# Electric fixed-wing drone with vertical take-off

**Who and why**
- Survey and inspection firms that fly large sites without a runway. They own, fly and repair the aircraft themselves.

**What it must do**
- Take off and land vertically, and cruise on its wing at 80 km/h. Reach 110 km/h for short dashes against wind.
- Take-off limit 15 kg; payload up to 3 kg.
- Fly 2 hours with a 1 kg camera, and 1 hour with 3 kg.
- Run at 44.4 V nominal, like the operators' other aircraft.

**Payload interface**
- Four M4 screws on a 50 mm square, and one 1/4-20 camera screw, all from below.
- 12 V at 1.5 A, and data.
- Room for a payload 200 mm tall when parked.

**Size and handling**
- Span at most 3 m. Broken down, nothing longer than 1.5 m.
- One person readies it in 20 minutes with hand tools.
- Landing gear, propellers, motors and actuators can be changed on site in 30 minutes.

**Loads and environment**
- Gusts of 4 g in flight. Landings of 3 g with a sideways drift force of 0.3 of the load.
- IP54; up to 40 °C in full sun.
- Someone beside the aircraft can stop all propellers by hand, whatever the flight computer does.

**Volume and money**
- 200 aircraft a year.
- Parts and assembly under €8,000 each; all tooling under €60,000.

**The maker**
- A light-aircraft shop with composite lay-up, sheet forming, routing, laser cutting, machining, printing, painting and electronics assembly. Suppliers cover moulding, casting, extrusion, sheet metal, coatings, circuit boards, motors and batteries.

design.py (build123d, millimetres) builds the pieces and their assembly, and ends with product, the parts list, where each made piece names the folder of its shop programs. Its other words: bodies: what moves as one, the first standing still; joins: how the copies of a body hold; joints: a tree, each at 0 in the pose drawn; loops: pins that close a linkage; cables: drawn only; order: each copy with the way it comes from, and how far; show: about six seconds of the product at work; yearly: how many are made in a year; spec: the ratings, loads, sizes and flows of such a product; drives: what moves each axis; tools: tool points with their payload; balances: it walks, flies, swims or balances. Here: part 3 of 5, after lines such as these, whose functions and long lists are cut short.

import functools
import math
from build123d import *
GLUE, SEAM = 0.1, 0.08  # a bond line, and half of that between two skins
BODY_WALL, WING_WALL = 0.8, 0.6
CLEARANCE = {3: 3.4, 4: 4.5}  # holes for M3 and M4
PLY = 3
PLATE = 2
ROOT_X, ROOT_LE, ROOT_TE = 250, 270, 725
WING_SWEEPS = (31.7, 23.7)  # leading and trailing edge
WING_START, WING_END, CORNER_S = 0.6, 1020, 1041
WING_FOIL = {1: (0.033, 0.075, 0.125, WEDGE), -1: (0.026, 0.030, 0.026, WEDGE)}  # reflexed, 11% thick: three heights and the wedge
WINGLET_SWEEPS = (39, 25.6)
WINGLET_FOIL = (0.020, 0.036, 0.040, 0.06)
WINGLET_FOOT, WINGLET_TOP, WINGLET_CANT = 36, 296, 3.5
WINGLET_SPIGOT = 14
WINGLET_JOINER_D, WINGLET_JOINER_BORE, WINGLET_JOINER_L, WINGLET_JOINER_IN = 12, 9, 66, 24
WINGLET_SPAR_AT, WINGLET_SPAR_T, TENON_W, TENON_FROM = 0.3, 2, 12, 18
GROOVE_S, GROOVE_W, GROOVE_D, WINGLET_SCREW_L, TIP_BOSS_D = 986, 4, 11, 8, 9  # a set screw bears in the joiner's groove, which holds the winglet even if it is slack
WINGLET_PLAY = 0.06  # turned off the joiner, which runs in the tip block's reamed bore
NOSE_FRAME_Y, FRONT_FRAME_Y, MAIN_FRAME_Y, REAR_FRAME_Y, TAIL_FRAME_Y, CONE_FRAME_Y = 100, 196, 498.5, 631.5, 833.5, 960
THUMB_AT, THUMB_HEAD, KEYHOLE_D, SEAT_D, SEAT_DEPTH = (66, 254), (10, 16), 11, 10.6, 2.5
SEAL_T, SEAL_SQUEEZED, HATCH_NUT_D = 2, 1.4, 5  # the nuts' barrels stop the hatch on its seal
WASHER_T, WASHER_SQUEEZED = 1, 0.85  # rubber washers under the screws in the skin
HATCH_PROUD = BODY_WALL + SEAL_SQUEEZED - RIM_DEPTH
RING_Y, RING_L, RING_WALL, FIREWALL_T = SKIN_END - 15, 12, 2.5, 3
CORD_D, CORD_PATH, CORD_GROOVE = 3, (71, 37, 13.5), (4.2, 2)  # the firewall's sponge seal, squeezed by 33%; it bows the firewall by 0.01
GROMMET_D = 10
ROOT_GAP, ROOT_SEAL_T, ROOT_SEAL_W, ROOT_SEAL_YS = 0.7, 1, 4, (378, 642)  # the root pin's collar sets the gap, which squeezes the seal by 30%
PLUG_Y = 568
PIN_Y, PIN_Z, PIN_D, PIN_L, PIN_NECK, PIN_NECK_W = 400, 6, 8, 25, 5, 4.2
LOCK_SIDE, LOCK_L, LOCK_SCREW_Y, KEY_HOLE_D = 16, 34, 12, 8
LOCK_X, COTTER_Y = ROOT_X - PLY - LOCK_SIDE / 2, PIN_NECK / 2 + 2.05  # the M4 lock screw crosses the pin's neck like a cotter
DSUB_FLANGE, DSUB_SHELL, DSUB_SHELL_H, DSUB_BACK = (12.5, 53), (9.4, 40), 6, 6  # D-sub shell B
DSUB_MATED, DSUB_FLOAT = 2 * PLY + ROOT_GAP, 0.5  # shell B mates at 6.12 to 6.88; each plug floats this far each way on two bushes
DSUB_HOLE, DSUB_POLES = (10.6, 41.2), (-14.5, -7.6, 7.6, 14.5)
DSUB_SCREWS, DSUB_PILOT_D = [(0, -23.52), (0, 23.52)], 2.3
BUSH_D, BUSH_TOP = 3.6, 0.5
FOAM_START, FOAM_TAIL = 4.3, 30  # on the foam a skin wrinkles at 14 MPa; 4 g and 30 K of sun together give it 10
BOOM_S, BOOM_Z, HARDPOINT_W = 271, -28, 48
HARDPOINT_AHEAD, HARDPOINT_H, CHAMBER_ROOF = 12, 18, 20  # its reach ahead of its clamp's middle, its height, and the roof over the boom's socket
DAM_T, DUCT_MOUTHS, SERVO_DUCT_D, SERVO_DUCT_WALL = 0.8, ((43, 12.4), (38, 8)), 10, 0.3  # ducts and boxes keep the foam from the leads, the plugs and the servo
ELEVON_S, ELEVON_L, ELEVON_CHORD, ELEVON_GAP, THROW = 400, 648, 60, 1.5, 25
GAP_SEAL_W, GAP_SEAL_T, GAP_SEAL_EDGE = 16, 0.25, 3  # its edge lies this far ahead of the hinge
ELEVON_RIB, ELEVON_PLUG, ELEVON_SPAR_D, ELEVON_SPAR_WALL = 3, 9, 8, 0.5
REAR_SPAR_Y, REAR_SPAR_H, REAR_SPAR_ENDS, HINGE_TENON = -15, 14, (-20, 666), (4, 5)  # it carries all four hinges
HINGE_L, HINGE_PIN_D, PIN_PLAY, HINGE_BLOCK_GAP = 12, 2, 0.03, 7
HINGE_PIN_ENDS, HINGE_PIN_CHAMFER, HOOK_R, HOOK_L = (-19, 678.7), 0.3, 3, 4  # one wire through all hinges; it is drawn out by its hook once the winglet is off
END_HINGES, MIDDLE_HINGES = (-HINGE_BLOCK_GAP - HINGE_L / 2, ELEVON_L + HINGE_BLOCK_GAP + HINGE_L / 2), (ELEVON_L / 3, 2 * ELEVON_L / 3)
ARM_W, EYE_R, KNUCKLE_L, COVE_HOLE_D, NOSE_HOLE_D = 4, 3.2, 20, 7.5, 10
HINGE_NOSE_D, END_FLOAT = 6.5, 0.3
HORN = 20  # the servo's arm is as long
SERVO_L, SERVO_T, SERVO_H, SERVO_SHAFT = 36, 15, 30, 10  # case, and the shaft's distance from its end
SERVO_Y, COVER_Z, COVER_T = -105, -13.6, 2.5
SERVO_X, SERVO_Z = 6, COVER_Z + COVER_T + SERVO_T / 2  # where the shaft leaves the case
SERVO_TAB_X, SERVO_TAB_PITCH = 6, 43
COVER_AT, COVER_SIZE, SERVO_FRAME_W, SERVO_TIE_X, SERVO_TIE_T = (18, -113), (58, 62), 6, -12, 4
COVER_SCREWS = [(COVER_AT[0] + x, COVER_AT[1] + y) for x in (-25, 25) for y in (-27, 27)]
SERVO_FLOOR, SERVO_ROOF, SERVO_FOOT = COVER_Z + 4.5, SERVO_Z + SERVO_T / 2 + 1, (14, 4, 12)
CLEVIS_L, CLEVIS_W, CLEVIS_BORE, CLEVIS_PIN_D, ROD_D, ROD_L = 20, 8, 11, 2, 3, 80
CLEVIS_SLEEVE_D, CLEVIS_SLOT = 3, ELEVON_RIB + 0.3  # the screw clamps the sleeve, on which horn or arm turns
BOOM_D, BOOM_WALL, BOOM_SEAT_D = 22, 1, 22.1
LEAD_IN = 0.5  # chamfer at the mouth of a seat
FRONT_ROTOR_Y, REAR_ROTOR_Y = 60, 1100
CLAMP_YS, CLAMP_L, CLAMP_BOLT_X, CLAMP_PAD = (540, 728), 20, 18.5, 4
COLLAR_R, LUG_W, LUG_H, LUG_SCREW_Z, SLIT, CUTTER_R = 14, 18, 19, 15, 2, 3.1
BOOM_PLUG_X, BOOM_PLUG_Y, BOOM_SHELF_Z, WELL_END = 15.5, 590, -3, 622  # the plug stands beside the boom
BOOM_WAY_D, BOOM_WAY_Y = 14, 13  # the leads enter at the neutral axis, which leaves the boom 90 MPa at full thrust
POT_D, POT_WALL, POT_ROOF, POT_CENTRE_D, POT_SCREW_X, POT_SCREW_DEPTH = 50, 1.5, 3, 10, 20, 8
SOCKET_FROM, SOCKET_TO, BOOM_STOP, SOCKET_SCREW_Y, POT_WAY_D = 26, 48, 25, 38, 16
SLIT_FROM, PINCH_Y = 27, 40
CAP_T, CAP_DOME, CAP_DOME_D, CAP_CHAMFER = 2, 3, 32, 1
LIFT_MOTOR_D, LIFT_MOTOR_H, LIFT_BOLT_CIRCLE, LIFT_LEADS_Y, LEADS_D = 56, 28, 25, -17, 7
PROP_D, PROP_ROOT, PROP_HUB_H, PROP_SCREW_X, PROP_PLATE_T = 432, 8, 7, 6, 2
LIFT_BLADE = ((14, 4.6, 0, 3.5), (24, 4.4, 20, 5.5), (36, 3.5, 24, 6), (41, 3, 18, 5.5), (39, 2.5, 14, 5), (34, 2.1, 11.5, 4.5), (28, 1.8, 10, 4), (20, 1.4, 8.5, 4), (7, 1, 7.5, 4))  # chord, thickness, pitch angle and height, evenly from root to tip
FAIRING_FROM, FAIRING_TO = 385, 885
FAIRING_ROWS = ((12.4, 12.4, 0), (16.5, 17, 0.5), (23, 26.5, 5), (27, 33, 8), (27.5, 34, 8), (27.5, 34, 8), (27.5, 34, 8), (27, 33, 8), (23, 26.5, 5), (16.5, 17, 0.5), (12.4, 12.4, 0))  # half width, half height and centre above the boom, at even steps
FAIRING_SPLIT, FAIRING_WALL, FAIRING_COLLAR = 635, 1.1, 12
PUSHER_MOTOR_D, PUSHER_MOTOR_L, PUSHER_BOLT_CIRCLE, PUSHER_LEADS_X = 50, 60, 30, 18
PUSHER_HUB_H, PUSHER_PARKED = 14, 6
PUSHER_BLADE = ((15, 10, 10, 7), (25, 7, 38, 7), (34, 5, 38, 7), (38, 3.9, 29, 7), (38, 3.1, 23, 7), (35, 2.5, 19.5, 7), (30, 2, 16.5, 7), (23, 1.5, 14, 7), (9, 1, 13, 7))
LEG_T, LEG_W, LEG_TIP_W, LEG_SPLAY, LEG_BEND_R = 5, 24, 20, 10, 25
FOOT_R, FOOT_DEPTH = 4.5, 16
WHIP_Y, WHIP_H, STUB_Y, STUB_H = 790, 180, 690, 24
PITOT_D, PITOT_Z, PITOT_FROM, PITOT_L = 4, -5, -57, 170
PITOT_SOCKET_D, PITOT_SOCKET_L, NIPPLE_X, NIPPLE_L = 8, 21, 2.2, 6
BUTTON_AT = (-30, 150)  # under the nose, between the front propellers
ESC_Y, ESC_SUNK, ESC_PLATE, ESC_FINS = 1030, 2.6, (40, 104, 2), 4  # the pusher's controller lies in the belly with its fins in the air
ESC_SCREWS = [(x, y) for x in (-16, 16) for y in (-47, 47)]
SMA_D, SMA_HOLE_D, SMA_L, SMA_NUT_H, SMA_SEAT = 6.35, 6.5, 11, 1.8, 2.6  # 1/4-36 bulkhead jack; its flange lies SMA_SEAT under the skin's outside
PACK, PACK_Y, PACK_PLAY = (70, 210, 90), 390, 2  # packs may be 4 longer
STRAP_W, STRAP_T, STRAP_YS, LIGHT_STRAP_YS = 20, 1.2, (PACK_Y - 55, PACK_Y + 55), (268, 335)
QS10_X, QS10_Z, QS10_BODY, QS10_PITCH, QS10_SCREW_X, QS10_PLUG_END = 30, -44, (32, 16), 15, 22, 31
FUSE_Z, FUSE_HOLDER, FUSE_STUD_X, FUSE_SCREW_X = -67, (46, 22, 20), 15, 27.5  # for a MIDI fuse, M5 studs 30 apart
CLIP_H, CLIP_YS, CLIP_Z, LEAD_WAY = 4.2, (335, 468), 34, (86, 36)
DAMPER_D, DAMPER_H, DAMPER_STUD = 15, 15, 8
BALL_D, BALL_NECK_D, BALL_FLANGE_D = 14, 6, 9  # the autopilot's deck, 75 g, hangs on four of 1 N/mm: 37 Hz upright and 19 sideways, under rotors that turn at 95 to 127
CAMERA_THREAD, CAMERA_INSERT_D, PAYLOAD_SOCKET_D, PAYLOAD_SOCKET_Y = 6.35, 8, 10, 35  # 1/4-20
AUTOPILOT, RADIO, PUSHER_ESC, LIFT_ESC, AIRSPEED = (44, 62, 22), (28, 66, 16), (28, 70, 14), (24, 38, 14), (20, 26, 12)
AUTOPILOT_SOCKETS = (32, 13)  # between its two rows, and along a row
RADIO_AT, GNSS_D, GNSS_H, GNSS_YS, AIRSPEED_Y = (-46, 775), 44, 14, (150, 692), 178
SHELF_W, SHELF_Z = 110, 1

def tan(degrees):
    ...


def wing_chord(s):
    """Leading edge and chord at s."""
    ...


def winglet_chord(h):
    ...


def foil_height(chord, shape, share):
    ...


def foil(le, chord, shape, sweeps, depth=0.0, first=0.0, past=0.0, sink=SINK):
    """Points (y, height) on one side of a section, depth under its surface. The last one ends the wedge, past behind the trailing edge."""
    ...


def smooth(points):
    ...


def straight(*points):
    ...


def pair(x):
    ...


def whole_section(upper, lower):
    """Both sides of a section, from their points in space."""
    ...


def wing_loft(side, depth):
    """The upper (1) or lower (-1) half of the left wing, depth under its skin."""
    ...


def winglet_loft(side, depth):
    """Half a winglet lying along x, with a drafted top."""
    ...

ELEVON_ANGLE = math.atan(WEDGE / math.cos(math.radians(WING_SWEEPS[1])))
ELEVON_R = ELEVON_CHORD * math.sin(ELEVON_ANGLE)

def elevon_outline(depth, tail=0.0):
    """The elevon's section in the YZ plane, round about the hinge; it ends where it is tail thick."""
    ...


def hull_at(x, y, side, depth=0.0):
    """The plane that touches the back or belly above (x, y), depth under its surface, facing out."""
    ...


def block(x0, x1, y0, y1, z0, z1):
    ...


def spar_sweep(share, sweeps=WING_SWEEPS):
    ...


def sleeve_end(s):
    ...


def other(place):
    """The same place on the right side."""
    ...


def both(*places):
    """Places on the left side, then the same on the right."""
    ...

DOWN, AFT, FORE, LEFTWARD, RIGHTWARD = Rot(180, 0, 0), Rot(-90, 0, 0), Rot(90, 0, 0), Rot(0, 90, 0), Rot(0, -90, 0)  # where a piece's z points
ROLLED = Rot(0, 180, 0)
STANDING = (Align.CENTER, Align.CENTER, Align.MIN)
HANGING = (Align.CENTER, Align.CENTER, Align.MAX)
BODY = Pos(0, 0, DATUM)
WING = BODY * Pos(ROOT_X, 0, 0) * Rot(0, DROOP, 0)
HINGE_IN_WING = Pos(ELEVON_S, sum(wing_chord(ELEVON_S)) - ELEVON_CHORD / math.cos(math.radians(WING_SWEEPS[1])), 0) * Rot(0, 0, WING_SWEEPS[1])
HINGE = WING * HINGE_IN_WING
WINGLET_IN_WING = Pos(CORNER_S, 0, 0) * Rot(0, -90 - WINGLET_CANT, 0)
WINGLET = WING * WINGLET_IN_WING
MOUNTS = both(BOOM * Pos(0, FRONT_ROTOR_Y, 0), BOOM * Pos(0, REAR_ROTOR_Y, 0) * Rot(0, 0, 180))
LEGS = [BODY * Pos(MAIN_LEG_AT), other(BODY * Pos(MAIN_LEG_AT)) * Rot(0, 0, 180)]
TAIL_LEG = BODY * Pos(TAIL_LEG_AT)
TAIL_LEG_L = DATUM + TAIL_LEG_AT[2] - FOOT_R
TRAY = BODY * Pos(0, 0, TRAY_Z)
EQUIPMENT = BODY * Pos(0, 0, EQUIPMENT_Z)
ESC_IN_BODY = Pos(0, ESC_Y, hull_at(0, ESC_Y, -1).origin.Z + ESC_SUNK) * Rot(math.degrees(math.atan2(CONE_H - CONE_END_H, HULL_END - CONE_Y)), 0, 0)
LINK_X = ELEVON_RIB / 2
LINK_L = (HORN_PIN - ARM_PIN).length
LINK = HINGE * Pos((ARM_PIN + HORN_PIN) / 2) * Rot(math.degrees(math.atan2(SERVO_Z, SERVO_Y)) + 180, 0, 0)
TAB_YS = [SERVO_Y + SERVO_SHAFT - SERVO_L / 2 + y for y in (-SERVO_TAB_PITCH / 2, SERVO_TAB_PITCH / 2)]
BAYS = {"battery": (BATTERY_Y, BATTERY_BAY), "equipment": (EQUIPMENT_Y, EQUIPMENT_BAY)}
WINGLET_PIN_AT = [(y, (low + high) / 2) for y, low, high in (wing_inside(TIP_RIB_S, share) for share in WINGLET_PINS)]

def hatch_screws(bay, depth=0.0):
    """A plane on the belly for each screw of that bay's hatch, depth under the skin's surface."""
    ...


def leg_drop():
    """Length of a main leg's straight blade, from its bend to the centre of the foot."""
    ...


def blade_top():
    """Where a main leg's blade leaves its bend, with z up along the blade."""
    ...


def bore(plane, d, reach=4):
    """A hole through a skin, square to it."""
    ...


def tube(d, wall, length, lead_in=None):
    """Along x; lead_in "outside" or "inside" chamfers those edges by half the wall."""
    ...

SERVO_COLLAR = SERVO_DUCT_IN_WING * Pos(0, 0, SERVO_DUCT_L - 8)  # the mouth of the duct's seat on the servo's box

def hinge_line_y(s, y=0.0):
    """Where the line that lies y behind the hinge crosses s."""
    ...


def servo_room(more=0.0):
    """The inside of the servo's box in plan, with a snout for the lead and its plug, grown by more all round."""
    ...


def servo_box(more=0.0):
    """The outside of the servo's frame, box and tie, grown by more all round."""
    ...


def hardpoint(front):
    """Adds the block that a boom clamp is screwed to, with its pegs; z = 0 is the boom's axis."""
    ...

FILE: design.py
def make_front_hardpoint():  # with a well for the boom's socket, and over it a chamber for the leads, which the two ribs close
    shelf, roof, plug = BOOM_SHELF_Z - BOOM_Z, CHAMBER_ROOF - BOOM_Z, BOOM_PLUG_Y - CLAMP_YS[0]
    side, front, back = HARDPOINT_W / 2 - GLUE, HARDPOINT_AHEAD, WELL_END - CLAMP_YS[0]
    with BuildPart() as point:
        hardpoint(True)
        add(block(-side, side, front - DAM_T, back, shelf, roof + DAM_T))
        add(block(-side, side, front, back - DAM_T, shelf + 2, roof), mode=Mode.SUBTRACT)
        add(block(1 - side, side - 1, front, back - 1.5, 0, shelf), mode=Mode.SUBTRACT)
        with Locations((BOOM_PLUG_X, plug, shelf)):
            Box(8, DSUB_FLANGE[1] + 2, DSUB_BACK, align=STANDING)
            Box(*DSUB_HOLE, DSUB_BACK + 1, align=STANDING, mode=Mode.SUBTRACT)
            with Locations(*DSUB_SCREWS):
                Cylinder(DSUB_PILOT_D / 2, DSUB_BACK + 1, align=STANDING, mode=Mode.SUBTRACT)
    return point.part


def make_rear_hardpoint():
    with BuildPart() as point:
        hardpoint(False)
    return point.part


def elevon_skin_holes():
    """Plane and diameter of the holes in the elevon's nose, in which it swings about the hinge arms."""
    return [(Plane(Pos(x - ELEVON_L / 2, 2 - ELEVON_R, 0) * FORE), NOSE_HOLE_D) for x in MIDDLE_HINGES]


def make_elevon_skin():  # upper and lower are alike
    length = ELEVON_L - 2 * (ELEVON_RIB + GLUE)
    with BuildPart() as skin:
        extrude(elevon_outline(0), amount=length / 2, both=True)
        extrude(elevon_outline(WING_WALL), amount=length / 2, both=True, mode=Mode.SUBTRACT)
        split(bisect_by=Plane.XY.offset(SEAM))
        add([bore(*hole) for hole in elevon_skin_holes()], mode=Mode.SUBTRACT)
    return skin.part


ELEVON_SPAR_Y = (ELEVON_R - WING_WALL - GLUE / 2 - ELEVON_SPAR_D / 2) / math.sin(ELEVON_ANGLE)


def make_elevon_spar():
    return tube(ELEVON_SPAR_D, ELEVON_SPAR_WALL, ELEVON_L - 2 * (ELEVON_RIB + ELEVON_PLUG + GLUE))


def pin_bore(start, end):
    """Cuts the hinge wire's bore from x = start to end, with a lead-in at each."""
    with Locations(Pos(start, 0, 0) * RIGHTWARD, Pos(end, 0, 0) * LEFTWARD):
        CounterSinkHole((HINGE_PIN_D + PIN_PLAY) / 2, HINGE_PIN_D / 2 + LEAD_IN, end - start, 90)


def hinge_tenon():
    with Locations((0, REAR_SPAR_Y + GLUE / 2, 0)):
        Box(HINGE_TENON[0], PLY + GLUE, HINGE_TENON[1])


def make_elevon_rib(horn=False):
    with BuildPart() as rib:
        extrude(elevon_outline(0, tail=1), amount=ELEVON_RIB, dir=(1, 0, 0))
        extrude(elevon_outline(WING_WALL + GLUE, tail=2), amount=ELEVON_RIB + ELEVON_PLUG, dir=(1, 0, 0))
        if horn:
            with BuildSketch(Plane.YZ):
                Polygon((3, -3), (-3, 0.6 - HORN), (2.1, -2.2 - HORN), (22, -3), align=None)
                with Locations((0, -HORN)):
                    Circle(3.6)
                    Circle((CLEVIS_SLEEVE_D + PIN_PLAY) / 2, mode=Mode.SUBTRACT)
            extrude(amount=ELEVON_RIB)
        pin_bore(0, ELEVON_RIB + ELEVON_PLUG)
    return rib.part


def make_hinge_knuckle():  # in the elevon's nose, astride a hinge arm
    with BuildPart() as knuckle:
        extrude(elevon_outline(WING_WALL + GLUE, tail=2), amount=KNUCKLE_L / 2, both=True)
        split(bisect_by=Plane.XZ.offset(ELEVON_SPAR_D / 2 + GLUE - ELEVON_SPAR_Y))
        Box(ARM_W + 2, 2 * (ELEVON_R + 1), 20, mode=Mode.SUBTRACT)
        pin_bore(-KNUCKLE_L / 2, -ARM_W / 2 - 1)
        pin_bore(ARM_W / 2 + 1, KNUCKLE_L / 2)
    return knuckle.part


def make_hinge_arm():  # from the rear spar through the cove's wall
    face = REAR_SPAR_Y + PLY / 2 + GLUE
    with BuildPart() as arm:
        with BuildSketch(Plane.YZ):
            Circle(EYE_R)
            Rectangle(-face, ARM_W, align=(Align.MAX, Align.CENTER))
        extrude(amount=ARM_W / 2, both=True)
        with Locations((0, face, 0)):
            Box(16, 2.4, 9, align=(Align.CENTER, Align.MIN, Align.CENTER))
        hinge_tenon()
        pin_bore(-ARM_W / 2, ARM_W / 2)
    return arm.part


def make_hinge_block():  # stands on the rear spar and dams the foam beside the cove; its nose reaches through the cove's wall and locates the elevon
    edge = [(0, ELEVON_R - 1), (REAR_SPAR_Y + PLY / 2 + GLUE, REAR_SPAR_H / 2 - 0.3)]
    with BuildPart() as hinge:
        extrude(elevon_outline(WING_WALL + GLUE, tail=5), amount=HINGE_L / 2, both=True)
        with BuildSketch(Plane.YZ):
            Polygon(*edge, *((y, -z) for y, z in edge[::-1]), align=None)
        extrude(amount=HINGE_L / 2 - 1, both=True)
        hinge_tenon()
        with Locations(Plane.YZ.offset(HINGE_L / 2)):
            Cylinder(HINGE_NOSE_D / 2, HINGE_BLOCK_GAP - END_FLOAT, align=STANDING)
        pin_bore(-HINGE_L / 2, HINGE_L / 2 + HINGE_BLOCK_GAP - END_FLOAT)
    return hinge.part


def make_hinge_pin():  # its hook lies in a pocket of the winglet's corner, which keeps it in
    start, end = HINGE_PIN_ENDS
    with BuildPart() as pin:
        with BuildLine() as path:
            FilletPolyline((start, 0), (end + HOOK_R, 0), (end + HOOK_R, HOOK_R + HOOK_L), radius=HOOK_R)
        with BuildSketch(Plane.YZ.offset(start)):
            Circle(HINGE_PIN_D / 2)
        sweep(path=path.line)
        chamfer([face.edge() for face in pin.faces().filter_by(GeomType.PLANE)], HINGE_PIN_CHAMFER)
    return pin.part


@functools.cache
def make_servo_frame():  # a box that only the cover opens; its tie runs aft to a foot on the rear spar, and closes the pushrod's force
    with BuildPart() as frame:
        add(servo_box())
        extrude(Pos(0, 0, SERVO_FLOOR) * servo_room(), amount=SERVO_ROOF - SERVO_FLOOR, dir=(0, 0, 1), mode=Mode.SUBTRACT)
        with Locations(HINGE_IN_WING.inverse() * SERVO_COLLAR):
            Cylinder(SERVO_DUCT_D / 2 + GLUE, 12, align=STANDING, mode=Mode.SUBTRACT)
        add(HINGE_IN_WING.inverse() * wing_loft(-1, WING_WALL + GLUE), mode=Mode.INTERSECT)
        with Locations(*((x, y, COVER_Z + COVER_T) for x, y in COVER_SCREWS)):
            Cylinder(3, 7, align=(Align.CENTER, Align.CENTER, Align.MIN))
            Hole(0.85, 8)
        with BuildSketch(Plane.XY.offset(COVER_Z + COVER_T)), Locations(COVER_AT):
            RectangleRounded(COVER_SIZE[0] + 0.8, COVER_SIZE[1] + 0.8, 4.4)
        extrude(amount=-5, mode=Mode.SUBTRACT)
        with BuildSketch(), Locations(COVER_AT):
            RectangleRounded(COVER_SIZE[0] - 18, COVER_SIZE[1] - 6, 2)
            RectangleRounded(COVER_SIZE[0] - 6, COVER_SIZE[1] - 18, 2)
        extrude(amount=-20, mode=Mode.SUBTRACT)
    return frame.part


def make_servo_cover():  # it carries the servo
    with BuildPart() as cover:
        with BuildSketch(Plane.XY.offset(COVER_Z)):
            with Locations(COVER_AT):
                RectangleRounded(*COVER_SIZE, 4)
            with Locations(*COVER_SCREWS):
                Circle(1.25, mode=Mode.SUBTRACT)
            with Locations((LINK_X, SERVO_Y)):
                RectangleRounded(5, 22, 1.5, mode=Mode.SUBTRACT)
        extrude(amount=COVER_T)
        with Locations(*((SERVO_X + SERVO_TAB_X + 2, y, COVER_Z + COVER_T) for y in TAB_YS)):
            Box(9, 6.4, 12, align=(Align.MIN, Align.CENTER, Align.MIN))
        with Locations((*COVER_AT, COVER_Z + COVER_T)), GridLocations(0, SERVO_TAB_PITCH + 9.2, 1, 2):
            Box(36, 3, 5, align=(Align.CENTER, Align.CENTER, Align.MIN))
        with Locations(*(Pos(SERVO_X + SERVO_TAB_X + 2, y, SERVO_Z) * RIGHTWARD for y in TAB_YS)):
            Hole(0.85, 10)
    return cover.part


# ================================================================ Winglet


def make_winglet_skin(side):
    with BuildPart() as skin:
        add(winglet_loft(side, 0) & block(WINGLET_FOOT + GLUE, WINGLET_TOP + 10, 0, 1400, side * SEAM, side * 30))
        add(winglet_loft(side, WING_WALL), mode=Mode.SUBTRACT)
    return skin.part


WINGLET_STRETCH = 1 / math.cos(math.radians(spar_sweep(WINGLET_SPAR_AT, WINGLET_SWEEPS)))


def winglet_spar_place():
    le, chord = winglet_chord(0)
    return Pos(0, le + WINGLET_SPAR_AT * chord, 0) * Rot(0, 0, spar_sweep(WINGLET_SPAR_AT, WINGLET_SWEEPS) - 90)


def make_winglet_spar():  # its tenon is bonded into the corner
    shoulder = WINGLET_FOOT + WINGLET_SPIGOT + 2
    edge = [(TENON_FROM, TENON_W / 2), (shoulder, TENON_W / 2), *((h, foil_height(winglet_chord(h)[1], WINGLET_FOIL, WINGLET_SPAR_AT) - WING_WALL - GLUE) for h in (shoulder + 6, WINGLET_TOP - 6))]
    with BuildPart() as spar:
        with BuildSketch(Plane.YZ):
            Polygon(*((h * WINGLET_STRETCH, -z) for h, z in edge), *((h * WINGLET_STRETCH, z) for h, z in edge[::-1]), align=None)
        extrude(amount=WINGLET_SPAR_T / 2, both=True)
    return spar.part


def make_winglet_foam():  # it rises between the skins
    def section(h):
        return whole_section(*([Vector(h, y, side * z) for y, z in foil(*winglet_chord(h), WINGLET_FOIL, WINGLET_SWEEPS, WING_WALL + GLUE, first=0.1, past=-FOAM_TAIL)] for side in (1, -1)))

    with BuildPart() as foam:
        add(Solid.make_loft([section(WINGLET_FOOT + WINGLET_SPIGOT + 0.5), section(WINGLET_TOP - 1.5)], ruled=True))
        with Locations(winglet_spar_place()):
            Box(WINGLET_SPAR_T + 2 * GLUE, 2 * (WINGLET_TOP - 6) * WINGLET_STRETCH + 2 * GLUE, 40, mode=Mode.SUBTRACT)
    return foam.part


GROOVE_IN = GROOVE_S - (WING_END + WINGLET_JOINER_IN - WINGLET_JOINER_L)  # from the joiner's free end


def make_winglet_joiner():  # its free end points to -x
    r, end = (WINGLET_JOINER_D - WINGLET_PLAY) / 2, -WINGLET_JOINER_L / 2
    with BuildPart() as joiner:
        add(tube(2 * r, r - WINGLET_JOINER_BORE / 2, WINGLET_JOINER_L))
        chamfer(joiner.edges().filter_by(GeomType.CIRCLE).group_by(Axis.X)[0].sort_by(SortBy.RADIUS)[-1], LEAD_IN)
        with BuildSketch(Plane.YZ.offset(end + GROOVE_IN)):
            Circle(WINGLET_JOINER_D)
            Circle(GROOVE_D / 2, mode=Mode.SUBTRACT)
        extrude(amount=GROOVE_W / 2, both=True, mode=Mode.SUBTRACT)
    return joiner.part


def corner_sections(depth, s, heights):
    """Sections round the corner, depth under its surface: across the wing at s, in the mitre, and across the winglet at each (height, depth)."""

    def sides(le, chord, shapes, sweeps, deep):
        trim = dict(first=0.2, past=-0.22 * chord) if deep else {}
        lines = [foil(le, chord, shapes[side], sweeps, deep, sink=0, **trim) for side in (1, -1)]
        return [[(y, side * z) for y, z in line[:-1]] + [(line[-1][0], side * max(line[-1][1], 0.45))] for side, line in zip((1, -1), lines)]

    fin = {1: WINGLET_FOIL, -1: WINGLET_FOIL}
    wing = [[Vector(s, y, z) for y, z in line] for line in sides(*wing_chord(s), WING_FOIL, WING_SWEEPS, depth)]
    flat, upright = (sides(*wing_chord(CORNER_S), *shape, depth) for shape in ((WING_FOIL, WING_SWEEPS), (fin, WINGLET_SWEEPS)))
    le, chord = wing_chord(CORNER_S)
    shift = lambda y, z, x: (z * tan(spar_sweep((y - le) / chord, WINGLET_SWEEPS)) - x * tan(spar_sweep((y - le) / chord))) / 2
    mitre = [[Vector(CORNER_S - x - z * tan(WINGLET_CANT), y + shift(y, z, x), z) for (y, z), (_, x) in zip(a, b)] for a, b in zip(flat, upright)]
    tops = [[[(WINGLET_IN_WING * Pos(h, y, z)).position for y, z in line] for line in sides(*winglet_chord(h), fin, WINGLET_SWEEPS, deep)] for h, deep in heights]
    return [whole_section(*lines) for lines in (wing, mitre, *tops)]


@functools.cache
def make_winglet_corner():
    face, top = WING_END + GLUE, WINGLET_FOOT + WINGLET_SPIGOT
    joiner, dowel = (Pos(face, y, z) * RIGHTWARD for y, z in WINGLET_PIN_AT)
    tenon, along = WINGLET_IN_WING * winglet_spar_place() * Pos(0, TENON_FROM * WINGLET_STRETCH - 0.5, 0), (Align.CENTER, Align.MIN, Align.CENTER)
    hook = Pos(face, hinge_line_y(face) + 5, 0) * RIGHTWARD
    spigot = [whole_section(*([(WINGLET_IN_WING * Pos(h, y, side * z)).position for y, z in foil(*winglet_chord(h), WINGLET_FOIL, WINGLET_SWEEPS, WING_WALL + GLUE, first=0.12, past=-36)] for side in (1, -1))) for h in (WINGLET_FOOT - 2, top)]
    with BuildPart() as room:
        add(Solid.make_loft(corner_sections(1.2, face + 2, ((WINGLET_FOOT - 6, 1.2), (WINGLET_FOOT - 3, 1.9), (top + 1, 1.9))), ruled=True))
        with Locations(joiner):
            Cylinder(WINGLET_JOINER_D / 2 + 2, 70, mode=Mode.SUBTRACT)
        with Locations(dowel):
            Cylinder(4, 24, mode=Mode.SUBTRACT)
        with Locations(hook):
            Box(30, 24, 20, mode=Mode.SUBTRACT)
        with Locations(tenon * Pos(0, -10, 0)):
            Box(WINGLET_SPAR_T + 4, 60, 20, align=along, mode=Mode.SUBTRACT)
    with BuildPart() as corner:
        add(Solid.make_loft(corner_sections(0, face, ((WINGLET_FOOT - GLUE, 0),)), ruled=True))
        add(Solid.make_loft(spigot, ruled=True))
        add(room.part, mode=Mode.SUBTRACT)
        with Locations(joiner):
            Hole(WINGLET_JOINER_D / 2 + GLUE, WINGLET_JOINER_IN)
        with Locations(dowel):
            Hole(2 + GLUE, 10)
        with Locations(hook):
            Box(HINGE_PIN_D + 2, 15, 9.6, mode=Mode.SUBTRACT)
        with Locations(tenon):
            Box(WINGLET_SPAR_T + 3 * GLUE, 60, TENON_W + 3 * GLUE, align=along, mode=Mode.SUBTRACT)
    return corner.part


# ================================================================ Boom

BOOM_L = REAR_ROTOR_Y - FRONT_ROTOR_Y - 2 * BOOM_STOP
BOOM_MIDDLE = (REAR_ROTOR_Y + FRONT_ROTOR_Y) / 2


def boom_holes():
    """y from the boom's middle, the way that it faces, and diameter: the leads' ways in, and the seats of the mounts' lock screws."""
    end = BOOM_L / 2 + BOOM_STOP - SOCKET_SCREW_Y
    return [(BOOM_PLUG_Y - BOOM_MIDDLE + y, Vector(1, 0, 0), BOOM_WAY_D) for y in (-BOOM_WAY_Y, BOOM_WAY_Y)] + [(y, Vector(0, 0, -1), 3.2) for y in (-end, end)]


def make_boom():
    with BuildPart() as boom:
        with BuildSketch(Plane.XZ):
            Circle(BOOM_D / 2)
            Circle(BOOM_D / 2 - BOOM_WALL, mode=Mode.SUBTRACT)
        extrude(amount=BOOM_L / 2, both=True)
        for y, out, d in boom_holes():
            with Locations(Plane((0, y, 0), z_dir=out)):
                Cylinder(d / 2, BOOM_D, align=STANDING, mode=Mode.SUBTRACT)
    return boom.part


def collar_outline(lug, pad=False):
    """A collar round the boom, in x and z: its lug points up (1) or down (-1); a pad may lie across its top."""
    with BuildSketch() as collar:
        Circle(COLLAR_R)
        with Locations((0, lug * LUG_H / 2)):
            Rectangle(LUG_W, LUG_H)
        if pad:
            with Locations((0, COLLAR_R - CLAMP_PAD / 2)):
                Rectangle(HARDPOINT_W - 2, CLAMP_PAD)
        fillet([v for v in collar.vertices() if abs(math.hypot(v.X, v.Y) - COLLAR_R) < 1e-3 and 8 < abs(v.X) < 12], CUTTER_R)
    return collar.face()


def boom_seat(depth):
    CounterSinkHole(BOOM_SEAT_D / 2, BOOM_SEAT_D / 2 + LEAD_IN, depth, 90)


def pinch(y, lug, length):
    """Slits the lug at y, and drills it for its M3 screw."""
    with Locations((0, y, lug * LUG_SCREW_Z)):
        with BuildSketch(Plane.XY.offset(lug * LUG_SCREW_Z), mode=Mode.PRIVATE) as slit, Locations((0, y)):
            SlotOverall(length, SLIT, rotation=90)
        with Locations(LEFTWARD):
            Cylinder(1.5, LUG_W, mode=Mode.SUBTRACT)
            Cylinder(CLEARANCE[3] / 2, LUG_W / 2, align=(Align.CENTER, Align.CENTER, Align.MIN), mode=Mode.SUBTRACT)
    extrude(slit.sketch, amount=5, both=True, mode=Mode.SUBTRACT)


def make_boom_clamp():
    with BuildPart() as clamp:
        extrude(Plane.XZ * collar_outline(-1, pad=True), amount=CLAMP_L / 2, both=True)
        with Locations(Pos(0, CLAMP_L / 2, 0) * AFT, Pos(0, -CLAMP_L / 2, 0) * FORE):
            boom_seat(CLAMP_L)
        with Locations((-CLAMP_BOLT_X, 0, 0), (CLAMP_BOLT_X, 0, 0)):
            Hole(CLEARANCE[4] / 2)
        pinch(0, -1, 2 * CLAMP_L)
    return clamp.part


def pot_outline(socket_to):
    """The motor mount in plan: a round pot that runs out into the boom's socket."""
    with BuildSketch() as pot:
        Circle(POT_D / 2)
        Rectangle(2 * COLLAR_R + 2, socket_to, align=(Align.CENTER, Align.MIN))
        fillet([v for v in pot.vertices() if 0 < v.Y < POT_D / 2], 6.5)
    return pot.face()


def pot_room():
    """The controller's room in plan, with two ears for the cap's screws."""
    with BuildSketch() as room:
        Circle(POT_D / 2 - POT_WALL)
        with Locations((-POT_SCREW_X - 1, 0), (POT_SCREW_X + 1, 0)):
            Circle(4.5, mode=Mode.SUBTRACT)
        fillet([v for v in room.vertices() if abs(v.Y) > 1], 3.3)
    return room.face()


def make_motor_mount():
    with BuildPart() as mount:
        extrude(Pos(0, 0, -COLLAR_R) * pot_outline(SOCKET_FROM), amount=COLLAR_R + LUG_H)
        extrude(Plane.XZ.offset(-SOCKET_FROM) * collar_outline(1), amount=SOCKET_TO - SOCKET_FROM, dir=(0, 1, 0))
        extrude(Pos(0, 0, -COLLAR_R) * pot_room(), amount=COLLAR_R + LUG_H - POT_ROOF, dir=(0, 0, 1), mode=Mode.SUBTRACT)
        with Locations(Pos(0, SOCKET_TO, 0) * AFT):
            boom_seat(SOCKET_TO - BOOM_STOP)
            Hole(POT_WAY_D / 2, SOCKET_TO - 15)
        with Locations((0, 0, LUG_H)):
            with PolarLocations(LIFT_BOLT_CIRCLE / 2, 4, 45):  # 4 x M3 on 25
                Hole(CLEARANCE[3] / 2, POT_ROOF)
            Hole(POT_CENTRE_D / 2, POT_ROOF)
            with Locations((0, LIFT_LEADS_Y)):
                Hole(LEADS_D / 2, POT_ROOF)
        with Locations(*(Pos(x, 0, -COLLAR_R) * DOWN for x in (-POT_SCREW_X, POT_SCREW_X))):
            Hole(1.5, POT_SCREW_DEPTH)
        with Locations((0, SOCKET_SCREW_Y, -COLLAR_R)):
            Cylinder(1.5, 8, mode=Mode.SUBTRACT)
        pinch(PINCH_Y, 1, 2 * (PINCH_Y - SLIT_FROM))
    return mount.part


def make_mount_cap():  # the controller is bonded to it, and cooled through it
    with BuildPart() as cap:
        with BuildSketch(Plane.XZ):
            with BuildLine():
                Polyline((0, -CAP_T - CAP_DOME), (0, 0), (POT_D / 2, 0), (POT_D / 2, CAP_CHAMFER - CAP_T), (POT_D / 2 - CAP_CHAMFER, -CAP_T), (CAP_DOME_D / 2, -CAP_T))
                TangentArc((0, -CAP_T - CAP_DOME), (CAP_DOME_D / 2, -CAP_T), tangent=(1, 0))
            make_face()
        revolve(axis=Axis.Z)
        with Locations((-POT_SCREW_X, 0, 0), (POT_SCREW_X, 0, 0)):
            Hole(CLEARANCE[3] / 2)
    return cap.part


def make_propeller_plate():
    with BuildPart() as plate:
        with BuildSketch():
            Circle(11)
            with Locations((-PROP_SCREW_X, 0), (PROP_SCREW_X, 0)):
                Circle(CLEARANCE[3] / 2, mode=Mode.SUBTRACT)
        extrude(amount=PROP_PLATE_T)
    return plate.part


def make_plug_saddle():  # holds the boom's plug over an open room for its solder cups and leads, and lines their two ways
    top, bottom = BOOM_SHELF_Z - BOOM_Z - DSUB_MATED - 2, -BOOM_WAY_D / 2 - 0.5
    ways, skin = [Pos(0, y, 0) * LEFTWARD for y in (-BOOM_WAY_Y, BOOM_WAY_Y)], BOOM_D / 2 + 1
    with BuildPart() as room:
        with Locations((BOOM_PLUG_X, 0, top)):
            Box(*DSUB_HOLE, top - bottom - 1.2, align=HANGING)
        Cylinder(skin, 70, rotation=(90, 0, 0), mode=Mode.SUBTRACT)
    with BuildPart() as saddle:
        with BuildSketch(Plane.XY.offset(bottom)), Locations((BOOM_PLUG_X - 1.5, 0)):
            RectangleRounded(16.6, DSUB_FLANGE[1] + 3, 2)
        extrude(amount=top - bottom)
        Cylinder(BOOM_D / 2 + GLUE / 2, 70, rotation=(90, 0, 0), mode=Mode.SUBTRACT)
        with Locations(*ways):
            Cylinder(BOOM_WAY_D / 2 - 0.4, skin, align=STANDING)
        Cylinder(BOOM_D / 2 - BOOM_WALL, 70, rotation=(90, 0, 0), mode=Mode.SUBTRACT)
        add(room.part, mode=Mode.SUBTRACT)
        with Locations(*ways):
            Cylinder(BOOM_WAY_D / 2 - 1.2, BOOM_PLUG_X, align=STANDING, mode=Mode.SUBTRACT)
        with Locations((BOOM_PLUG_X, 0, top)), Locations(*DSUB_SCREWS):
            Hole(DSUB_PILOT_D / 2, 7)
    return saddle.part

@functools.cache
def fairing():
    """The shell round both clamps, open under the wing."""

    def body(wall):
        step = (FAIRING_TO - FAIRING_FROM) / (len(FAIRING_ROWS) - 1)
        return Solid.make_loft([Wire([Edge.make_ellipse(high - wall + 0.01, wide - wall, Plane((0, FAIRING_FROM + i * step, z), (0, 0, 1), (0, 1, 0)))]) for i, (wide, high, z) in enumerate(FAIRING_ROWS)])

    le, te = wing_chord(BOOM_S - 24)[0], sum(wing_chord(BOOM_S + 24))
    belly = [Vector(-40, y, -BOOM_Z - z) for y, z in foil(le, te - le, WING_FOIL[-1], WING_SWEEPS, -0.4, sink=0)]
    wing = Wire([smooth(belly[:-1]), *straight(*belly[-2:], (-40, belly[-1].Y, 60), (-40, belly[0].Y, 60), belly[0])])
    with BuildPart() as shell:
        add(body(0))
        add(body(FAIRING_WALL) & block(-40, 40, FAIRING_FROM + FAIRING_COLLAR, FAIRING_TO - FAIRING_COLLAR, -50, 60), mode=Mode.SUBTRACT)
        Cylinder(BOOM_D / 2 + GLUE, 2 * FAIRING_TO + 10, rotation=(90, 0, 0), mode=Mode.SUBTRACT)
        extrude(Face(wing), amount=80, dir=(1, 0, 0), mode=Mode.SUBTRACT)
        with Locations(*((x, y, 0) for x in (-CLAMP_BOLT_X, CLAMP_BOLT_X) for y in CLAMP_YS)):
            Cylinder(4, 80, mode=Mode.SUBTRACT)
        with Locations(*(Pos(0, y, -LUG_SCREW_Z) * LEFTWARD for y in CLAMP_YS)):  # for the key of the pinch screws
            Cylinder(2.5, 40, align=(Align.CENTER, Align.CENTER, Align.MIN), mode=Mode.SUBTRACT)
    return shell.part


def make_fairing(keep):
    with BuildPart() as half:
        add(fairing())
        split(bisect_by=Plane.XZ.offset(-FAIRING_SPLIT), keep=keep)
    return half.part


# ================================================================ Bought pieces


def rings(*steps):
    """Adds rings (outside, bore, from z, to z) about the z axis."""
    for outside, inside, z0, z1 in steps:
        with BuildSketch(Plane.XY.offset(z0), mode=Mode.PRIVATE) as ring:
            Circle(outside / 2)
            if inside:
                Circle(inside / 2, mode=Mode.SUBTRACT)
        extrude(ring.sketch, amount=z1 - z0)


def make_ring(outside, inside, z0, z1):
    """A washer, an insert, a spacer or a bearing's ring."""
    with BuildPart() as ring:
        rings((outside, inside, z0, z1))
    return ring.part


def key_socket(across, top, depth):
    with BuildSketch(Plane.XY.offset(top), mode=Mode.PRIVATE) as key:
        RegularPolygon(across / 2, 6, major_radius=False)
    extrude(key.sketch, amount=-depth, mode=Mode.SUBTRACT)


def make_cap_screw(d, length):  # ISO 4762
    head, key = {2: (3.8, 1.5), 3: (5.5, 2.5), 4: (7, 3)}[d]
    with BuildPart() as screw:
        rings((d, 0, -length, 0), (head, 0, 0, d))
        chamfer(screw.edges().filter_by(GeomType.CIRCLE).sort_by(Axis.Z)[-1], d / 10)
        key_socket(key, d, 0.55 * d)
    return screw.part


def make_button_screw(d, length):  # ISO 7380
    head, high, key = {3: (5.7, 1.65, 2), 4: (7.6, 2.2, 2.5)}[d]
    with BuildPart() as screw:
        rings((d, 0, -length, 0), (head, 0, 0, high))
        fillet(screw.edges().filter_by(GeomType.CIRCLE).sort_by(Axis.Z)[-1], 0.85 * high)
        key_socket(key, high, 0.6 * high)
    return screw.part


def make_set_screw(d, length):  # ISO 4026
    with BuildPart() as screw:
        rings((d, 0, -length, 0))
        chamfer(screw.edges().filter_by(GeomType.CIRCLE).sort_by(Axis.Z)[0], d / 8)
        key_socket(d / 2, 0, 0.6 * d)
    return screw.part


def make_thumb_screw(d, length, head, high):
    with BuildPart() as screw:
        rings((d, 0, -length, 0), (head, 0, 0, high))
        with Locations((0, 0, high)), PolarLocations(head / 2, 12):
            Cylinder(0.6, high - 1, align=HANGING, mode=Mode.SUBTRACT)
    return screw.part


def make_tapping_screw(d, length):
    head, high = {2.2: (4.2, 1.8), 2.9: (5.5, 2.4)}[d]
    with BuildPart() as screw:
        rings((d, 0, -length, 0), (head, 0, 0, high))
        fillet(screw.edges().filter_by(GeomType.CIRCLE).sort_by(Axis.Z)[-1], 0.4 * high)
        with Locations((0, 0, high)):
            Box(d, 0.5, 2, mode=Mode.SUBTRACT)
            Box(0.5, d, 2, mode=Mode.SUBTRACT)
    return screw.part


def make_nut(d, across, height, collar=0.0):
    with BuildPart() as nut:
        with BuildSketch():
            RegularPolygon(across / 2, 6, major_radius=False)
        extrude(amount=height)
        if collar:
            rings((across - 1, 0, height, height + collar))
        Hole(d / 2)
    return nut.part


def make_dowel(d, length):  # ISO 2338
    with BuildPart() as pin:
        rings((d, 0, 0, length))
        chamfer(pin.edges().filter_by(GeomType.CIRCLE), d / 10)
    return pin.part


NUT_BARREL = BODY_WALL + SEAL_SQUEEZED


def make_bonded_nut():
    with BuildPart() as nut:
        rings((HATCH_NUT_D, 3, -NUT_BARREL, 2.5), (9, 3, 0, 0.8))
    return nut.part


LIFT_BEARING, LIFT_BEARING_ZS = (6, 13, 5), (3, 17)  # 686: bore, outside, width
PUSHER_BEARING, PUSHER_BEARING_ZS = (8, 16, 5), (3, 41)  # 688


def stator(d, base, bearing, seats, bolt_circle, bolt_d, leads):
    """An outrunner's fixed part: base, bearing tube and wound core."""
    bore, outside, width = bearing
    top = seats[1] + width
    with BuildPart() as fixed:
        rings((base, outside, 0, 5), (outside + 3, outside, 5, top), (outside, outside - 2, seats[0] + width, seats[1]))
        with BuildSketch(Plane.XY.offset(8)):
            Circle(d / 2 - 4.2)
            Circle(outside / 2 + 1.5, mode=Mode.SUBTRACT)
            with PolarLocations(d / 2 - 6, 12):
                Rectangle(12, 1.6, mode=Mode.SUBTRACT)
        extrude(amount=top - 9)
        with Locations((0, 0, 5)):
            with PolarLocations(bolt_circle / 2, 4, 45):
                Cylinder(bolt_d / 2, 5, align=HANGING, mode=Mode.SUBTRACT)
            with Locations(leads):
                Cylinder(LEADS_D / 2, 5, align=HANGING, mode=Mode.SUBTRACT)
    return fixed.part


def bell(d, bearing, seats, top):
    """Adds an outrunner's bell with its magnets, and the shaft with its shoulder and circlip."""
    bore, _, width = bearing
    shoulder = seats[1] + width
    rings((d, d - 7.4, 6, top - 3), (d, 0, top - 3, top), (20, 0, shoulder + 1, top - 3), (bore + 2, 0, shoulder, shoulder + 1), (bore, 0, 1, shoulder), (bore + 2, bore, seats[0] - 1, seats[0]))
    with Locations((0, 0, top)), PolarLocations(d / 2 - 10, 6):
        Cylinder(5, 3, align=HANGING, mode=Mode.SUBTRACT)


def make_lift_stator():
    return stator(LIFT_MOTOR_D, 46, LIFT_BEARING, LIFT_BEARING_ZS, LIFT_BOLT_CIRCLE, 3, (0, LIFT_LEADS_Y))


def make_lift_rotor():  # 4 mm pilot and 2 x M3 at 12 for the propeller
    with BuildPart() as rotor:
        bell(LIFT_MOTOR_D, LIFT_BEARING, LIFT_BEARING_ZS, LIFT_MOTOR_H)
        chamfer(rotor.edges().filter_by(GeomType.CIRCLE).group_by(Axis.Z)[-1].sort_by(SortBy.RADIUS)[-1], 2)
        rings((4, 0, LIFT_MOTOR_H, LIFT_MOTOR_H + 4))
        with Locations((-PROP_SCREW_X, 0, LIFT_MOTOR_H), (PROP_SCREW_X, 0, LIFT_MOTOR_H)):
            Hole(1.5, 5)
    return rotor.part


def make_pusher_stator():
    return stator(PUSHER_MOTOR_D, 48, PUSHER_BEARING, PUSHER_BEARING_ZS, PUSHER_BOLT_CIRCLE, 4, (PUSHER_LEADS_X, 0))


def make_pusher_rotor():  # M8 propeller shaft
    with BuildPart() as rotor:
        bell(PUSHER_MOTOR_D, PUSHER_BEARING, PUSHER_BEARING_ZS, PUSHER_MOTOR_L - 8)
        chamfer(rotor.edges().filter_by(GeomType.CIRCLE).group_by(Axis.Z)[-1].sort_by(SortBy.RADIUS)[-1], 2)
        rings((19, 0, PUSHER_MOTOR_L - 8, PUSHER_MOTOR_L), (8, 0, PUSHER_MOTOR_L, PUSHER_MOTOR_L + PUSHER_HUB_H + 13))
    return rotor.part


def make_propeller(rows, hub_h, holes, hand):
    """Two blades along x; with hand 1 it pulls along z when it turns anticlockwise about z."""
    sides = (((0.5, 0), (0.5, 0.9), (0, 1), (-0.5, 0.08)), ((-0.5, -0.08), (0, -0.3), (0.5, -0.6), (0.5, 0)))  # control points of back and face
    sections = []
    for i, (chord, thick, angle, z) in enumerate(rows):
        place = Pos(PROP_ROOT + (PROP_D / 2 - PROP_ROOT) * i / (len(rows) - 1), 0, z) * Rot(hand * angle, 0, 0)
        back, face = ([(place * Pos(0, hand * chord * a, thick * (b - 0.15))).position for a, b in side] for side in sides)
        sections.append(Wire([Edge.make_bezier(*back), Edge.make_line(back[-1], face[0]), Edge.make_bezier(*face)]))
    blade = Solid.make_loft(sections)
    with BuildPart() as propeller:
        Cylinder(13, hub_h, align=STANDING)
        add([blade, blade.rotate(Axis.Z, 180)])
        with Locations((0, 0, hub_h)):
            Cylinder(12, 5, align=STANDING, mode=Mode.SUBTRACT)
        for x, d in holes:
            with Locations((x, 0, 0)):
                Hole(d / 2)
    return propeller.part


def make_lift_propeller(hand):
    return make_propeller(LIFT_BLADE, PROP_HUB_H, ((0, 4.1), (-PROP_SCREW_X, 3.2), (PROP_SCREW_X, 3.2)), hand)


def make_pusher_propeller():
    return make_propeller(PUSHER_BLADE, PUSHER_HUB_H, ((0, 8.1),), -1)


def make_servo_case():  # z is its shaft, and the case hangs under z = 0
    with BuildPart() as case:
        with Locations((0, SERVO_SHAFT - SERVO_L / 2, 0)):
            Box(SERVO_T, SERVO_L, SERVO_H, align=HANGING)
            with Locations((0, 0, -SERVO_TAB_X)):
                Box(SERVO_T - 3, SERVO_TAB_PITCH + 6, 2, align=HANGING)
            with GridLocations(0, SERVO_TAB_PITCH, 1, 2):
                Hole(1.25)
        Hole(3.03, 8)
    return case.part


def make_servo_output():  # 25-tooth spline with its arm along x
    with BuildPart() as output:
        rings((6, 0, -8, 0), (9, 0, 0, SERVO_X - ELEVON_RIB))
        with BuildSketch(Plane.XY.offset(SERVO_X - ELEVON_RIB)):
            Circle(4.5)
            SlotCenterPoint((HORN / 2, 0), (HORN, 0), 6)
            with Locations((HORN, 0)):
                Circle((CLEVIS_SLEEVE_D + PIN_PLAY) / 2, mode=Mode.SUBTRACT)
        extrude(amount=ELEVON_RIB)
    return output.part


def make_gap_seal():
    with BuildPart() as seal:
        Box(ELEVON_L, GAP_SEAL_W, GAP_SEAL_T, align=(Align.CENTER, Align.MAX, Align.MIN))
    return seal.part


def make_clevis():  # its screw lies along x, its rod toward -y
    with BuildPart() as clevis:
        with Locations((0, 3 - CLEVIS_L / 2 - 1.5, 0)):
            Box(CLEVIS_W, CLEVIS_L + 3, 5)
        fillet(clevis.edges().filter_by(Axis.X).group_by(Axis.Y)[-1], 2)
        Box(CLEVIS_SLOT, 16, 6, mode=Mode.SUBTRACT)
        with Locations(LEFTWARD):
            Hole(CLEVIS_PIN_D / 2)
            Cylinder(CLEVIS_PIN_D / 2 + 0.03, CLEVIS_W, align=STANDING, mode=Mode.SUBTRACT)
        with Locations(Pos(0, -CLEVIS_L, 0) * FORE):
            Hole(ROD_D / 2, CLEVIS_BORE)
    return clevis.part


def make_dsub(male):  # 9W4: four 40 A and five signal contacts
    wide, long = DSUB_SHELL

    def keyed(less):
        with BuildSketch(mode=Mode.PRIVATE) as shell:
            Trapezoid(long - 2 * less, wide - 2 * less, 80, rotation=90)
            fillet(shell.vertices(), 2.5 - less)
        return shell.sketch

    with BuildPart() as plug:
        with BuildSketch():
            RectangleRounded(*DSUB_FLANGE, 1.5)
            with Locations(*DSUB_SCREWS):
                Circle(BUSH_D / 2 + DSUB_FLOAT if male else 1.55, mode=Mode.SUBTRACT)
        extrude(amount=-1)
        extrude(keyed(0), amount=-1 - DSUB_BACK)
        extrude(keyed(0 if male else 0.65), amount=DSUB_SHELL_H)
        if male:
            extrude(keyed(0.5), amount=DSUB_SHELL_H, mode=Mode.SUBTRACT)
    return plug.part


def make_float_bush():  # the screw clamps it, and the plug's flange slides under its head
    with BuildPart() as bush:
        rings((BUSH_D, 3, -1, GLUE), (5.5, 3, GLUE, BUSH_TOP))
    return bush.part


def make_battery_socket():  # its mouth faces +z
    with BuildPart() as socket:
        Box(2 * QS10_SCREW_X + 9, QS10_BODY[1] + 4, 2, align=STANDING)
        with Locations(*pair(QS10_SCREW_X)):
            Hole(CLEARANCE[3] / 2)
        with Locations((0, 0, 2)):
            Box(*QS10_BODY, 18)
        with Locations((0, 0, 3)):
            Box(QS10_BODY[0] - 4, QS10_BODY[1] - 4, 10, align=STANDING, mode=Mode.SUBTRACT)
    return socket.part


def make_battery_plug():
    with BuildPart() as plug:
        with Locations((0, 0, 3)):
            Box(QS10_BODY[0] - 3.96, QS10_BODY[1] - 3.96, 8, align=STANDING)
        with Locations((0, 0, QS10_PLUG_END)):
            Box(QS10_BODY[0] - 2, QS10_BODY[1] - 2, QS10_PLUG_END - 11, align=HANGING)
    return plug.part


def make_fuse_holder():  # with its cover on
    with BuildPart() as holder:
        Box(*FUSE_HOLDER, align=STANDING)
        fillet(holder.edges().filter_by(Axis.Y).group_by(Axis.Z)[-1], 3)
        Box(2 * FUSE_SCREW_X + 9, FUSE_HOLDER[1], 2, align=STANDING)
        with Locations((-FUSE_SCREW_X, 0), (FUSE_SCREW_X, 0)):
            Hole(CLEARANCE[3] / 2)
    return holder.part


def make_cable_clip():  # its leads run along y
    with BuildPart() as clip:
        Box(12, 12, 1, align=STANDING)
        Box(8, 6, 2 * CLIP_H, align=STANDING)
        with Locations(Pos(0, 0, CLIP_H) * AFT):
            Hole(2.9)
    return clip.part


def make_sealing_cord():
    with BuildPart() as cord:
        with BuildSketch(mode=Mode.PRIVATE) as path:
            RectangleRounded(*CORD_PATH)
        with BuildSketch(Plane.YZ), Locations((CORD_PATH[1] / 2, 0)):
            Circle(CORD_D / 2)
        sweep(path=path.face().outer_wire())
    return cord.part


def make_grommet():  # z = 0 is the motor's side of the firewall
    with BuildPart() as grommet:
        rings((GROMMET_D + 0.4, 6.6, -FIREWALL_T, 0), (GROMMET_D + 3, 6.6, -FIREWALL_T - 1.5, -FIREWALL_T))
    return grommet.part


def make_unit(size, radius=2):
    """A pack, controller, radio or sensor in its case"""
    with BuildPart() as unit:
        Box(*size, align=STANDING)
        fillet(unit.edges().filter_by(Axis.Y), radius)
    return unit.part


def make_autopilot():  # with a row of sockets along each side
    with BuildPart() as pilot:
        Box(*AUTOPILOT, align=STANDING)
        fillet(pilot.edges().filter_by(Axis.Z), 4)
        with Locations((0, 0, AUTOPILOT[2])), GridLocations(*AUTOPILOT_SOCKETS, 2, 4):
            Box(4.2, 10, 3, align=HANGING, mode=Mode.SUBTRACT)
    return pilot.part


def make_pusher_controller():  # its finned base hangs under z = 0
    with BuildPart() as controller:
        Box(*PUSHER_ESC, align=STANDING)
        with BuildSketch():
            RectangleRounded(*ESC_PLATE[:2], 3)
            with Locations(*ESC_SCREWS):
                Circle(1.6, mode=Mode.SUBTRACT)
        extrude(amount=-ESC_PLATE[2])
        with Locations((0, 0, -ESC_PLATE[2])), GridLocations(4, 0, 10, 1):
            Box(1.2, PUSHER_ESC[1], ESC_FINS, align=HANGING)
    return controller.part


def make_gnss_receiver():
    with BuildPart() as receiver:
        Cylinder(GNSS_D / 2, GNSS_H, align=STANDING)
        fillet(receiver.edges().sort_by(Axis.Z)[-1], 5)
    return receiver.part


def make_strap():
    with BuildPart() as strap:
        with BuildSketch(Plane.XZ), Locations((0, (PACK[2] - PLATE) / 2)):
            RectangleRounded(2 * (PACK[0] + STRAP_T), PACK[2] + PLATE + 2 * STRAP_T, STRAP_T + 0.1)
            Rectangle(2 * PACK[0], PACK[2] + PLATE, mode=Mode.SUBTRACT)
        extrude(amount=STRAP_W / 2, both=True)
    return strap.part


def make_damper():  # an M4 stud above and an M4 hole below
    with BuildPart() as damper:
        rings((4, 0, 0, DAMPER_STUD), (DAMPER_D, 0, 5.5 - DAMPER_H, 0), (DAMPER_D, 4, -DAMPER_H, 5.5 - DAMPER_H))
    return damper.part


def make_deck_damper():  # a hollow ball, whose necks are pulled into the tray above and the deck below
    with BuildPart() as damper:
        rings((BALL_FLANGE_D, 0, -DAMPER_H, 0), (BALL_NECK_D + 0.2, 0, -DAMPER_H - PLATE, PLATE), *((BALL_FLANGE_D, 0, z, z + 1.5) for z in (PLATE, -DAMPER_H - PLATE - 1.5)))
        with Locations((0, 0, -DAMPER_H / 2)):
            Sphere(BALL_D / 2)
            Sphere(BALL_D / 2 - 1, mode=Mode.SUBTRACT)
        Hole(BALL_NECK_D / 2 - 1)
    return damper.part


def make_payload_socket():  # its mouth faces -z
    with BuildPart() as socket:
        rings((PAYLOAD_SOCKET_D + 3, PAYLOAD_SOCKET_D - 3, -2, 0), (PAYLOAD_SOCKET_D, PAYLOAD_SOCKET_D - 3, 0, 6), (PAYLOAD_SOCKET_D, 0, 6, 14))
    return socket.part


def make_foot():
    with BuildPart() as foot:
        with BuildSketch(Plane.XZ):
            SlotCenterPoint((0, FOOT_DEPTH / 2), (0, 0), 2 * FOOT_R)
            with Locations((0, FOOT_DEPTH)):
                Rectangle(20, 20, align=(Align.CENTER, Align.MIN), mode=Mode.SUBTRACT)
        extrude(amount=LEG_TIP_W / 2 + 2, both=True)
        Box(LEG_T - 0.4, LEG_TIP_W - 0.6, FOOT_DEPTH, align=STANDING, mode=Mode.SUBTRACT)
    return foot.part


def make_blanking_plug():
    with BuildPart() as plug:
        rings((KEY_HOLE_D + 1.2, 0, -2.5, -1.1), (KEY_HOLE_D + 0.2, 0, -1.1, 0), (KEY_HOLE_D + 4, 0, 0, 1.5))
        fillet(plug.edges().sort_by(Axis.Z)[-1], 1)
    return plug.part


def make_sma_jack():  # SMA, for a 6.5 hole; z = 0 is the skin's outside
    with BuildPart() as jack:
        rings((SMA_D, 0, -SMA_SEAT, SMA_L), (10, 0, -SMA_SEAT - 2, -SMA_SEAT), (4.5, 0, -12, -SMA_SEAT - 2))
    return jack.part


def make_antenna(height, tip_d):
    foot = WASHER_T + SMA_NUT_H
    with BuildPart() as antenna:
        with BuildSketch(Plane.XZ):
            Polygon((0, SMA_L), (SMA_D / 2, SMA_L), (SMA_D / 2, foot), (6.5, foot), (6.5, 14), (5, 18), (tip_d / 2, height), (0, height), align=None)
        revolve(axis=Axis.Z)
        fillet(antenna.edges().filter_by(GeomType.CIRCLE).sort_by(Axis.Z)[-1], 0.4 * tip_d)
    return antenna.part


def make_pitot():  # a bead of sealant closes the skin round it, and isn't drawn
    with BuildPart() as pitot:
        rings((PITOT_D, 0, 0, PITOT_L))
        fillet(pitot.edges().filter_by(GeomType.CIRCLE).sort_by(Axis.Z)[0], 1.2)
        Hole(0.6)
    return pitot.part


PITOT_SEAT = PITOT_FROM + PITOT_L - NOSE_FRAME_Y + PLY / 2 + GLUE


def make_pitot_socket():  # O-rings grip the probe and part its two pressures; z = 0 is the back of its flange
    with BuildPart() as socket:
        rings((PITOT_SOCKET_D + 4, 0, -3, 0), (PITOT_SOCKET_D, 0, 0, PITOT_SOCKET_L))
        with Locations((-NIPPLE_X, 0, PITOT_SOCKET_L), (NIPPLE_X, 0, PITOT_SOCKET_L)):
            Cylinder(1, NIPPLE_L, align=STANDING)
        with Locations(Pos(0, 0, -3) * DOWN):
            CounterSinkHole(PITOT_D / 2 - 0.01, PITOT_D / 2 + 2.5, PITOT_SEAT + 3, 90)
    return socket.part


def make_arming_button():  # for a 12 hole
    with BuildPart() as button:
        rings((12, 0, -16, 0), (14.5, 0, 0, 1.5), (9, 0, 1.5, 2.5))
    return button.part


# ================================================================ Assembly

ROOT = BODY * Pos(ROOT_X, 0, 0)
ROOT_SOCKETS = both(ROOT * Pos(-PLY, PLUG_Y, 0) * LEFTWARD)
BOOM_SOCKETS = [place * Pos(BOOM_PLUG_X, 0, 0) * Rot(0, 0, turn) * DOWN for place, turn in zip(both(WING * Pos(BOOM_S, BOOM_PLUG_Y, BOOM_SHELF_Z - 1)), (0, 180))]  # the right one is turned, so a boom fits its own wing only
MATED = Pos(0, 0, DSUB_MATED) * DOWN
ROOT_PLUGS, BOOM_PLUGS = ([socket * MATED for socket in sockets] for sockets in (ROOT_SOCKETS, BOOM_SOCKETS))
SERVOS = both(HINGE * Pos(SERVO_X, SERVO_Y, SERVO_Z) * RIGHTWARD)
QS10S = both(BODY * Pos(QS10_X, MAIN_FRAME_Y - PLY / 2, QS10_Z) * FORE)
GAP_SEAL = HINGE * Rot(-math.degrees(ELEVON_ANGLE), 0, 0) * Pos(ELEVON_L / 2, -GAP_SEAL_EDGE, ELEVON_R + GLUE / 2)
WINGLET_JOINER = WING * Pos(WING_END + WINGLET_JOINER_IN - WINGLET_JOINER_L / 2, *WINGLET_PIN_AT[0])
WINGLETS = [WINGLET, other(WINGLET) * ROLLED]
ANTENNAS = [BODY * hull_at(0, y, 1).location for y in (WHIP_Y, STUB_Y)]
BUTTON = BODY * hull_at(*BUTTON_AT, -1).location
SHELF = BODY * Pos(0, (NOSE_FRAME_Y + FRONT_FRAME_Y) / 2, SHELF_Z)
GNSS = [BODY * Pos(0, GNSS_YS[0], SHELF_Z + PLY / 2), EQUIPMENT * Pos(0, GNSS_YS[1], 0)]
AIRSPEED_AT = BODY * Pos(0, AIRSPEED_Y, SHELF_Z - PLY / 2 - AIRSPEED[2])
ESC = BODY * ESC_IN_BODY
PITOT_SOCKET_Y = NOSE_FRAME_Y - PLY / 2 - GLUE
THUMBS = both(TRAY * Pos(*THUMB_AT, 0) * DOWN)
FEET = [*(leg * blade_top() * Pos(0, 0, -leg_drop()) for leg in LEGS), TAIL_LEG * Pos(0, 0, -TAIL_LEG_L)]
PACKS = both(TRAY * Pos(PACK[0] / 2, PACK_Y, 0))
HATCH_SCREWS = [BODY * plane.location for bay in BAYS for plane in hatch_screws(bay, -HATCH_PROUD)]
HINGE_BLOCKS = [HINGE * Pos(x, 0, 0) for x in END_HINGES]
HINGE_BLOCKS = [HINGE_BLOCKS[0], HINGE_BLOCKS[1] * ROLLED, other(HINGE_BLOCKS[0]) * ROLLED, other(HINGE_BLOCKS[1])]
CLEVISES = both(*(LINK * Rot(0, 0, turn) * Pos(0, LINK_L / 2, 0) for turn in (180, 0)))
FUSE = BODY * Pos(0, MAIN_FRAME_Y + PLY / 2, FUSE_Z) * AFT
KEY_HOLES = both(BODY * Pos(hull_at(LOCK_X, PIN_Y + COTTER_Y, -1).origin) * DOWN)
CAPS = [mount * Pos(0, 0, -COLLAR_R) for mount in MOUNTS]
WING_ROOT = ROOT * Pos(ROOT_GAP, 0, 0)


def each(frames, *places):
    return [frame * place for frame in frames for place in places]


def spots(points, z=0.0, turn=Rot(0, 0, 0)):
    return [Pos(x, y, z) * turn for x, y in points]


def bolt_circle(d):
    return [(place.position.X, place.position.Y) for place in PolarLocations(d / 2, 4, 45).local_locations]


def copies(piece, places):
    return [place * piece for place in places]


def wing_sleeves(y, z, s):
    return both(BODY * Pos((ROOT_X + ROOT_GAP + 0.3 + sleeve_end(s)) / 2, y, z))


def sleeve_stops(y, z, s):
    return both(BODY * Pos(sleeve_end(s) - PLY / 2, y, z))


def buffers(y, z, s):
    return both(BODY * Pos(sleeve_end(s) - PLY, y, z) * RIGHTWARD)
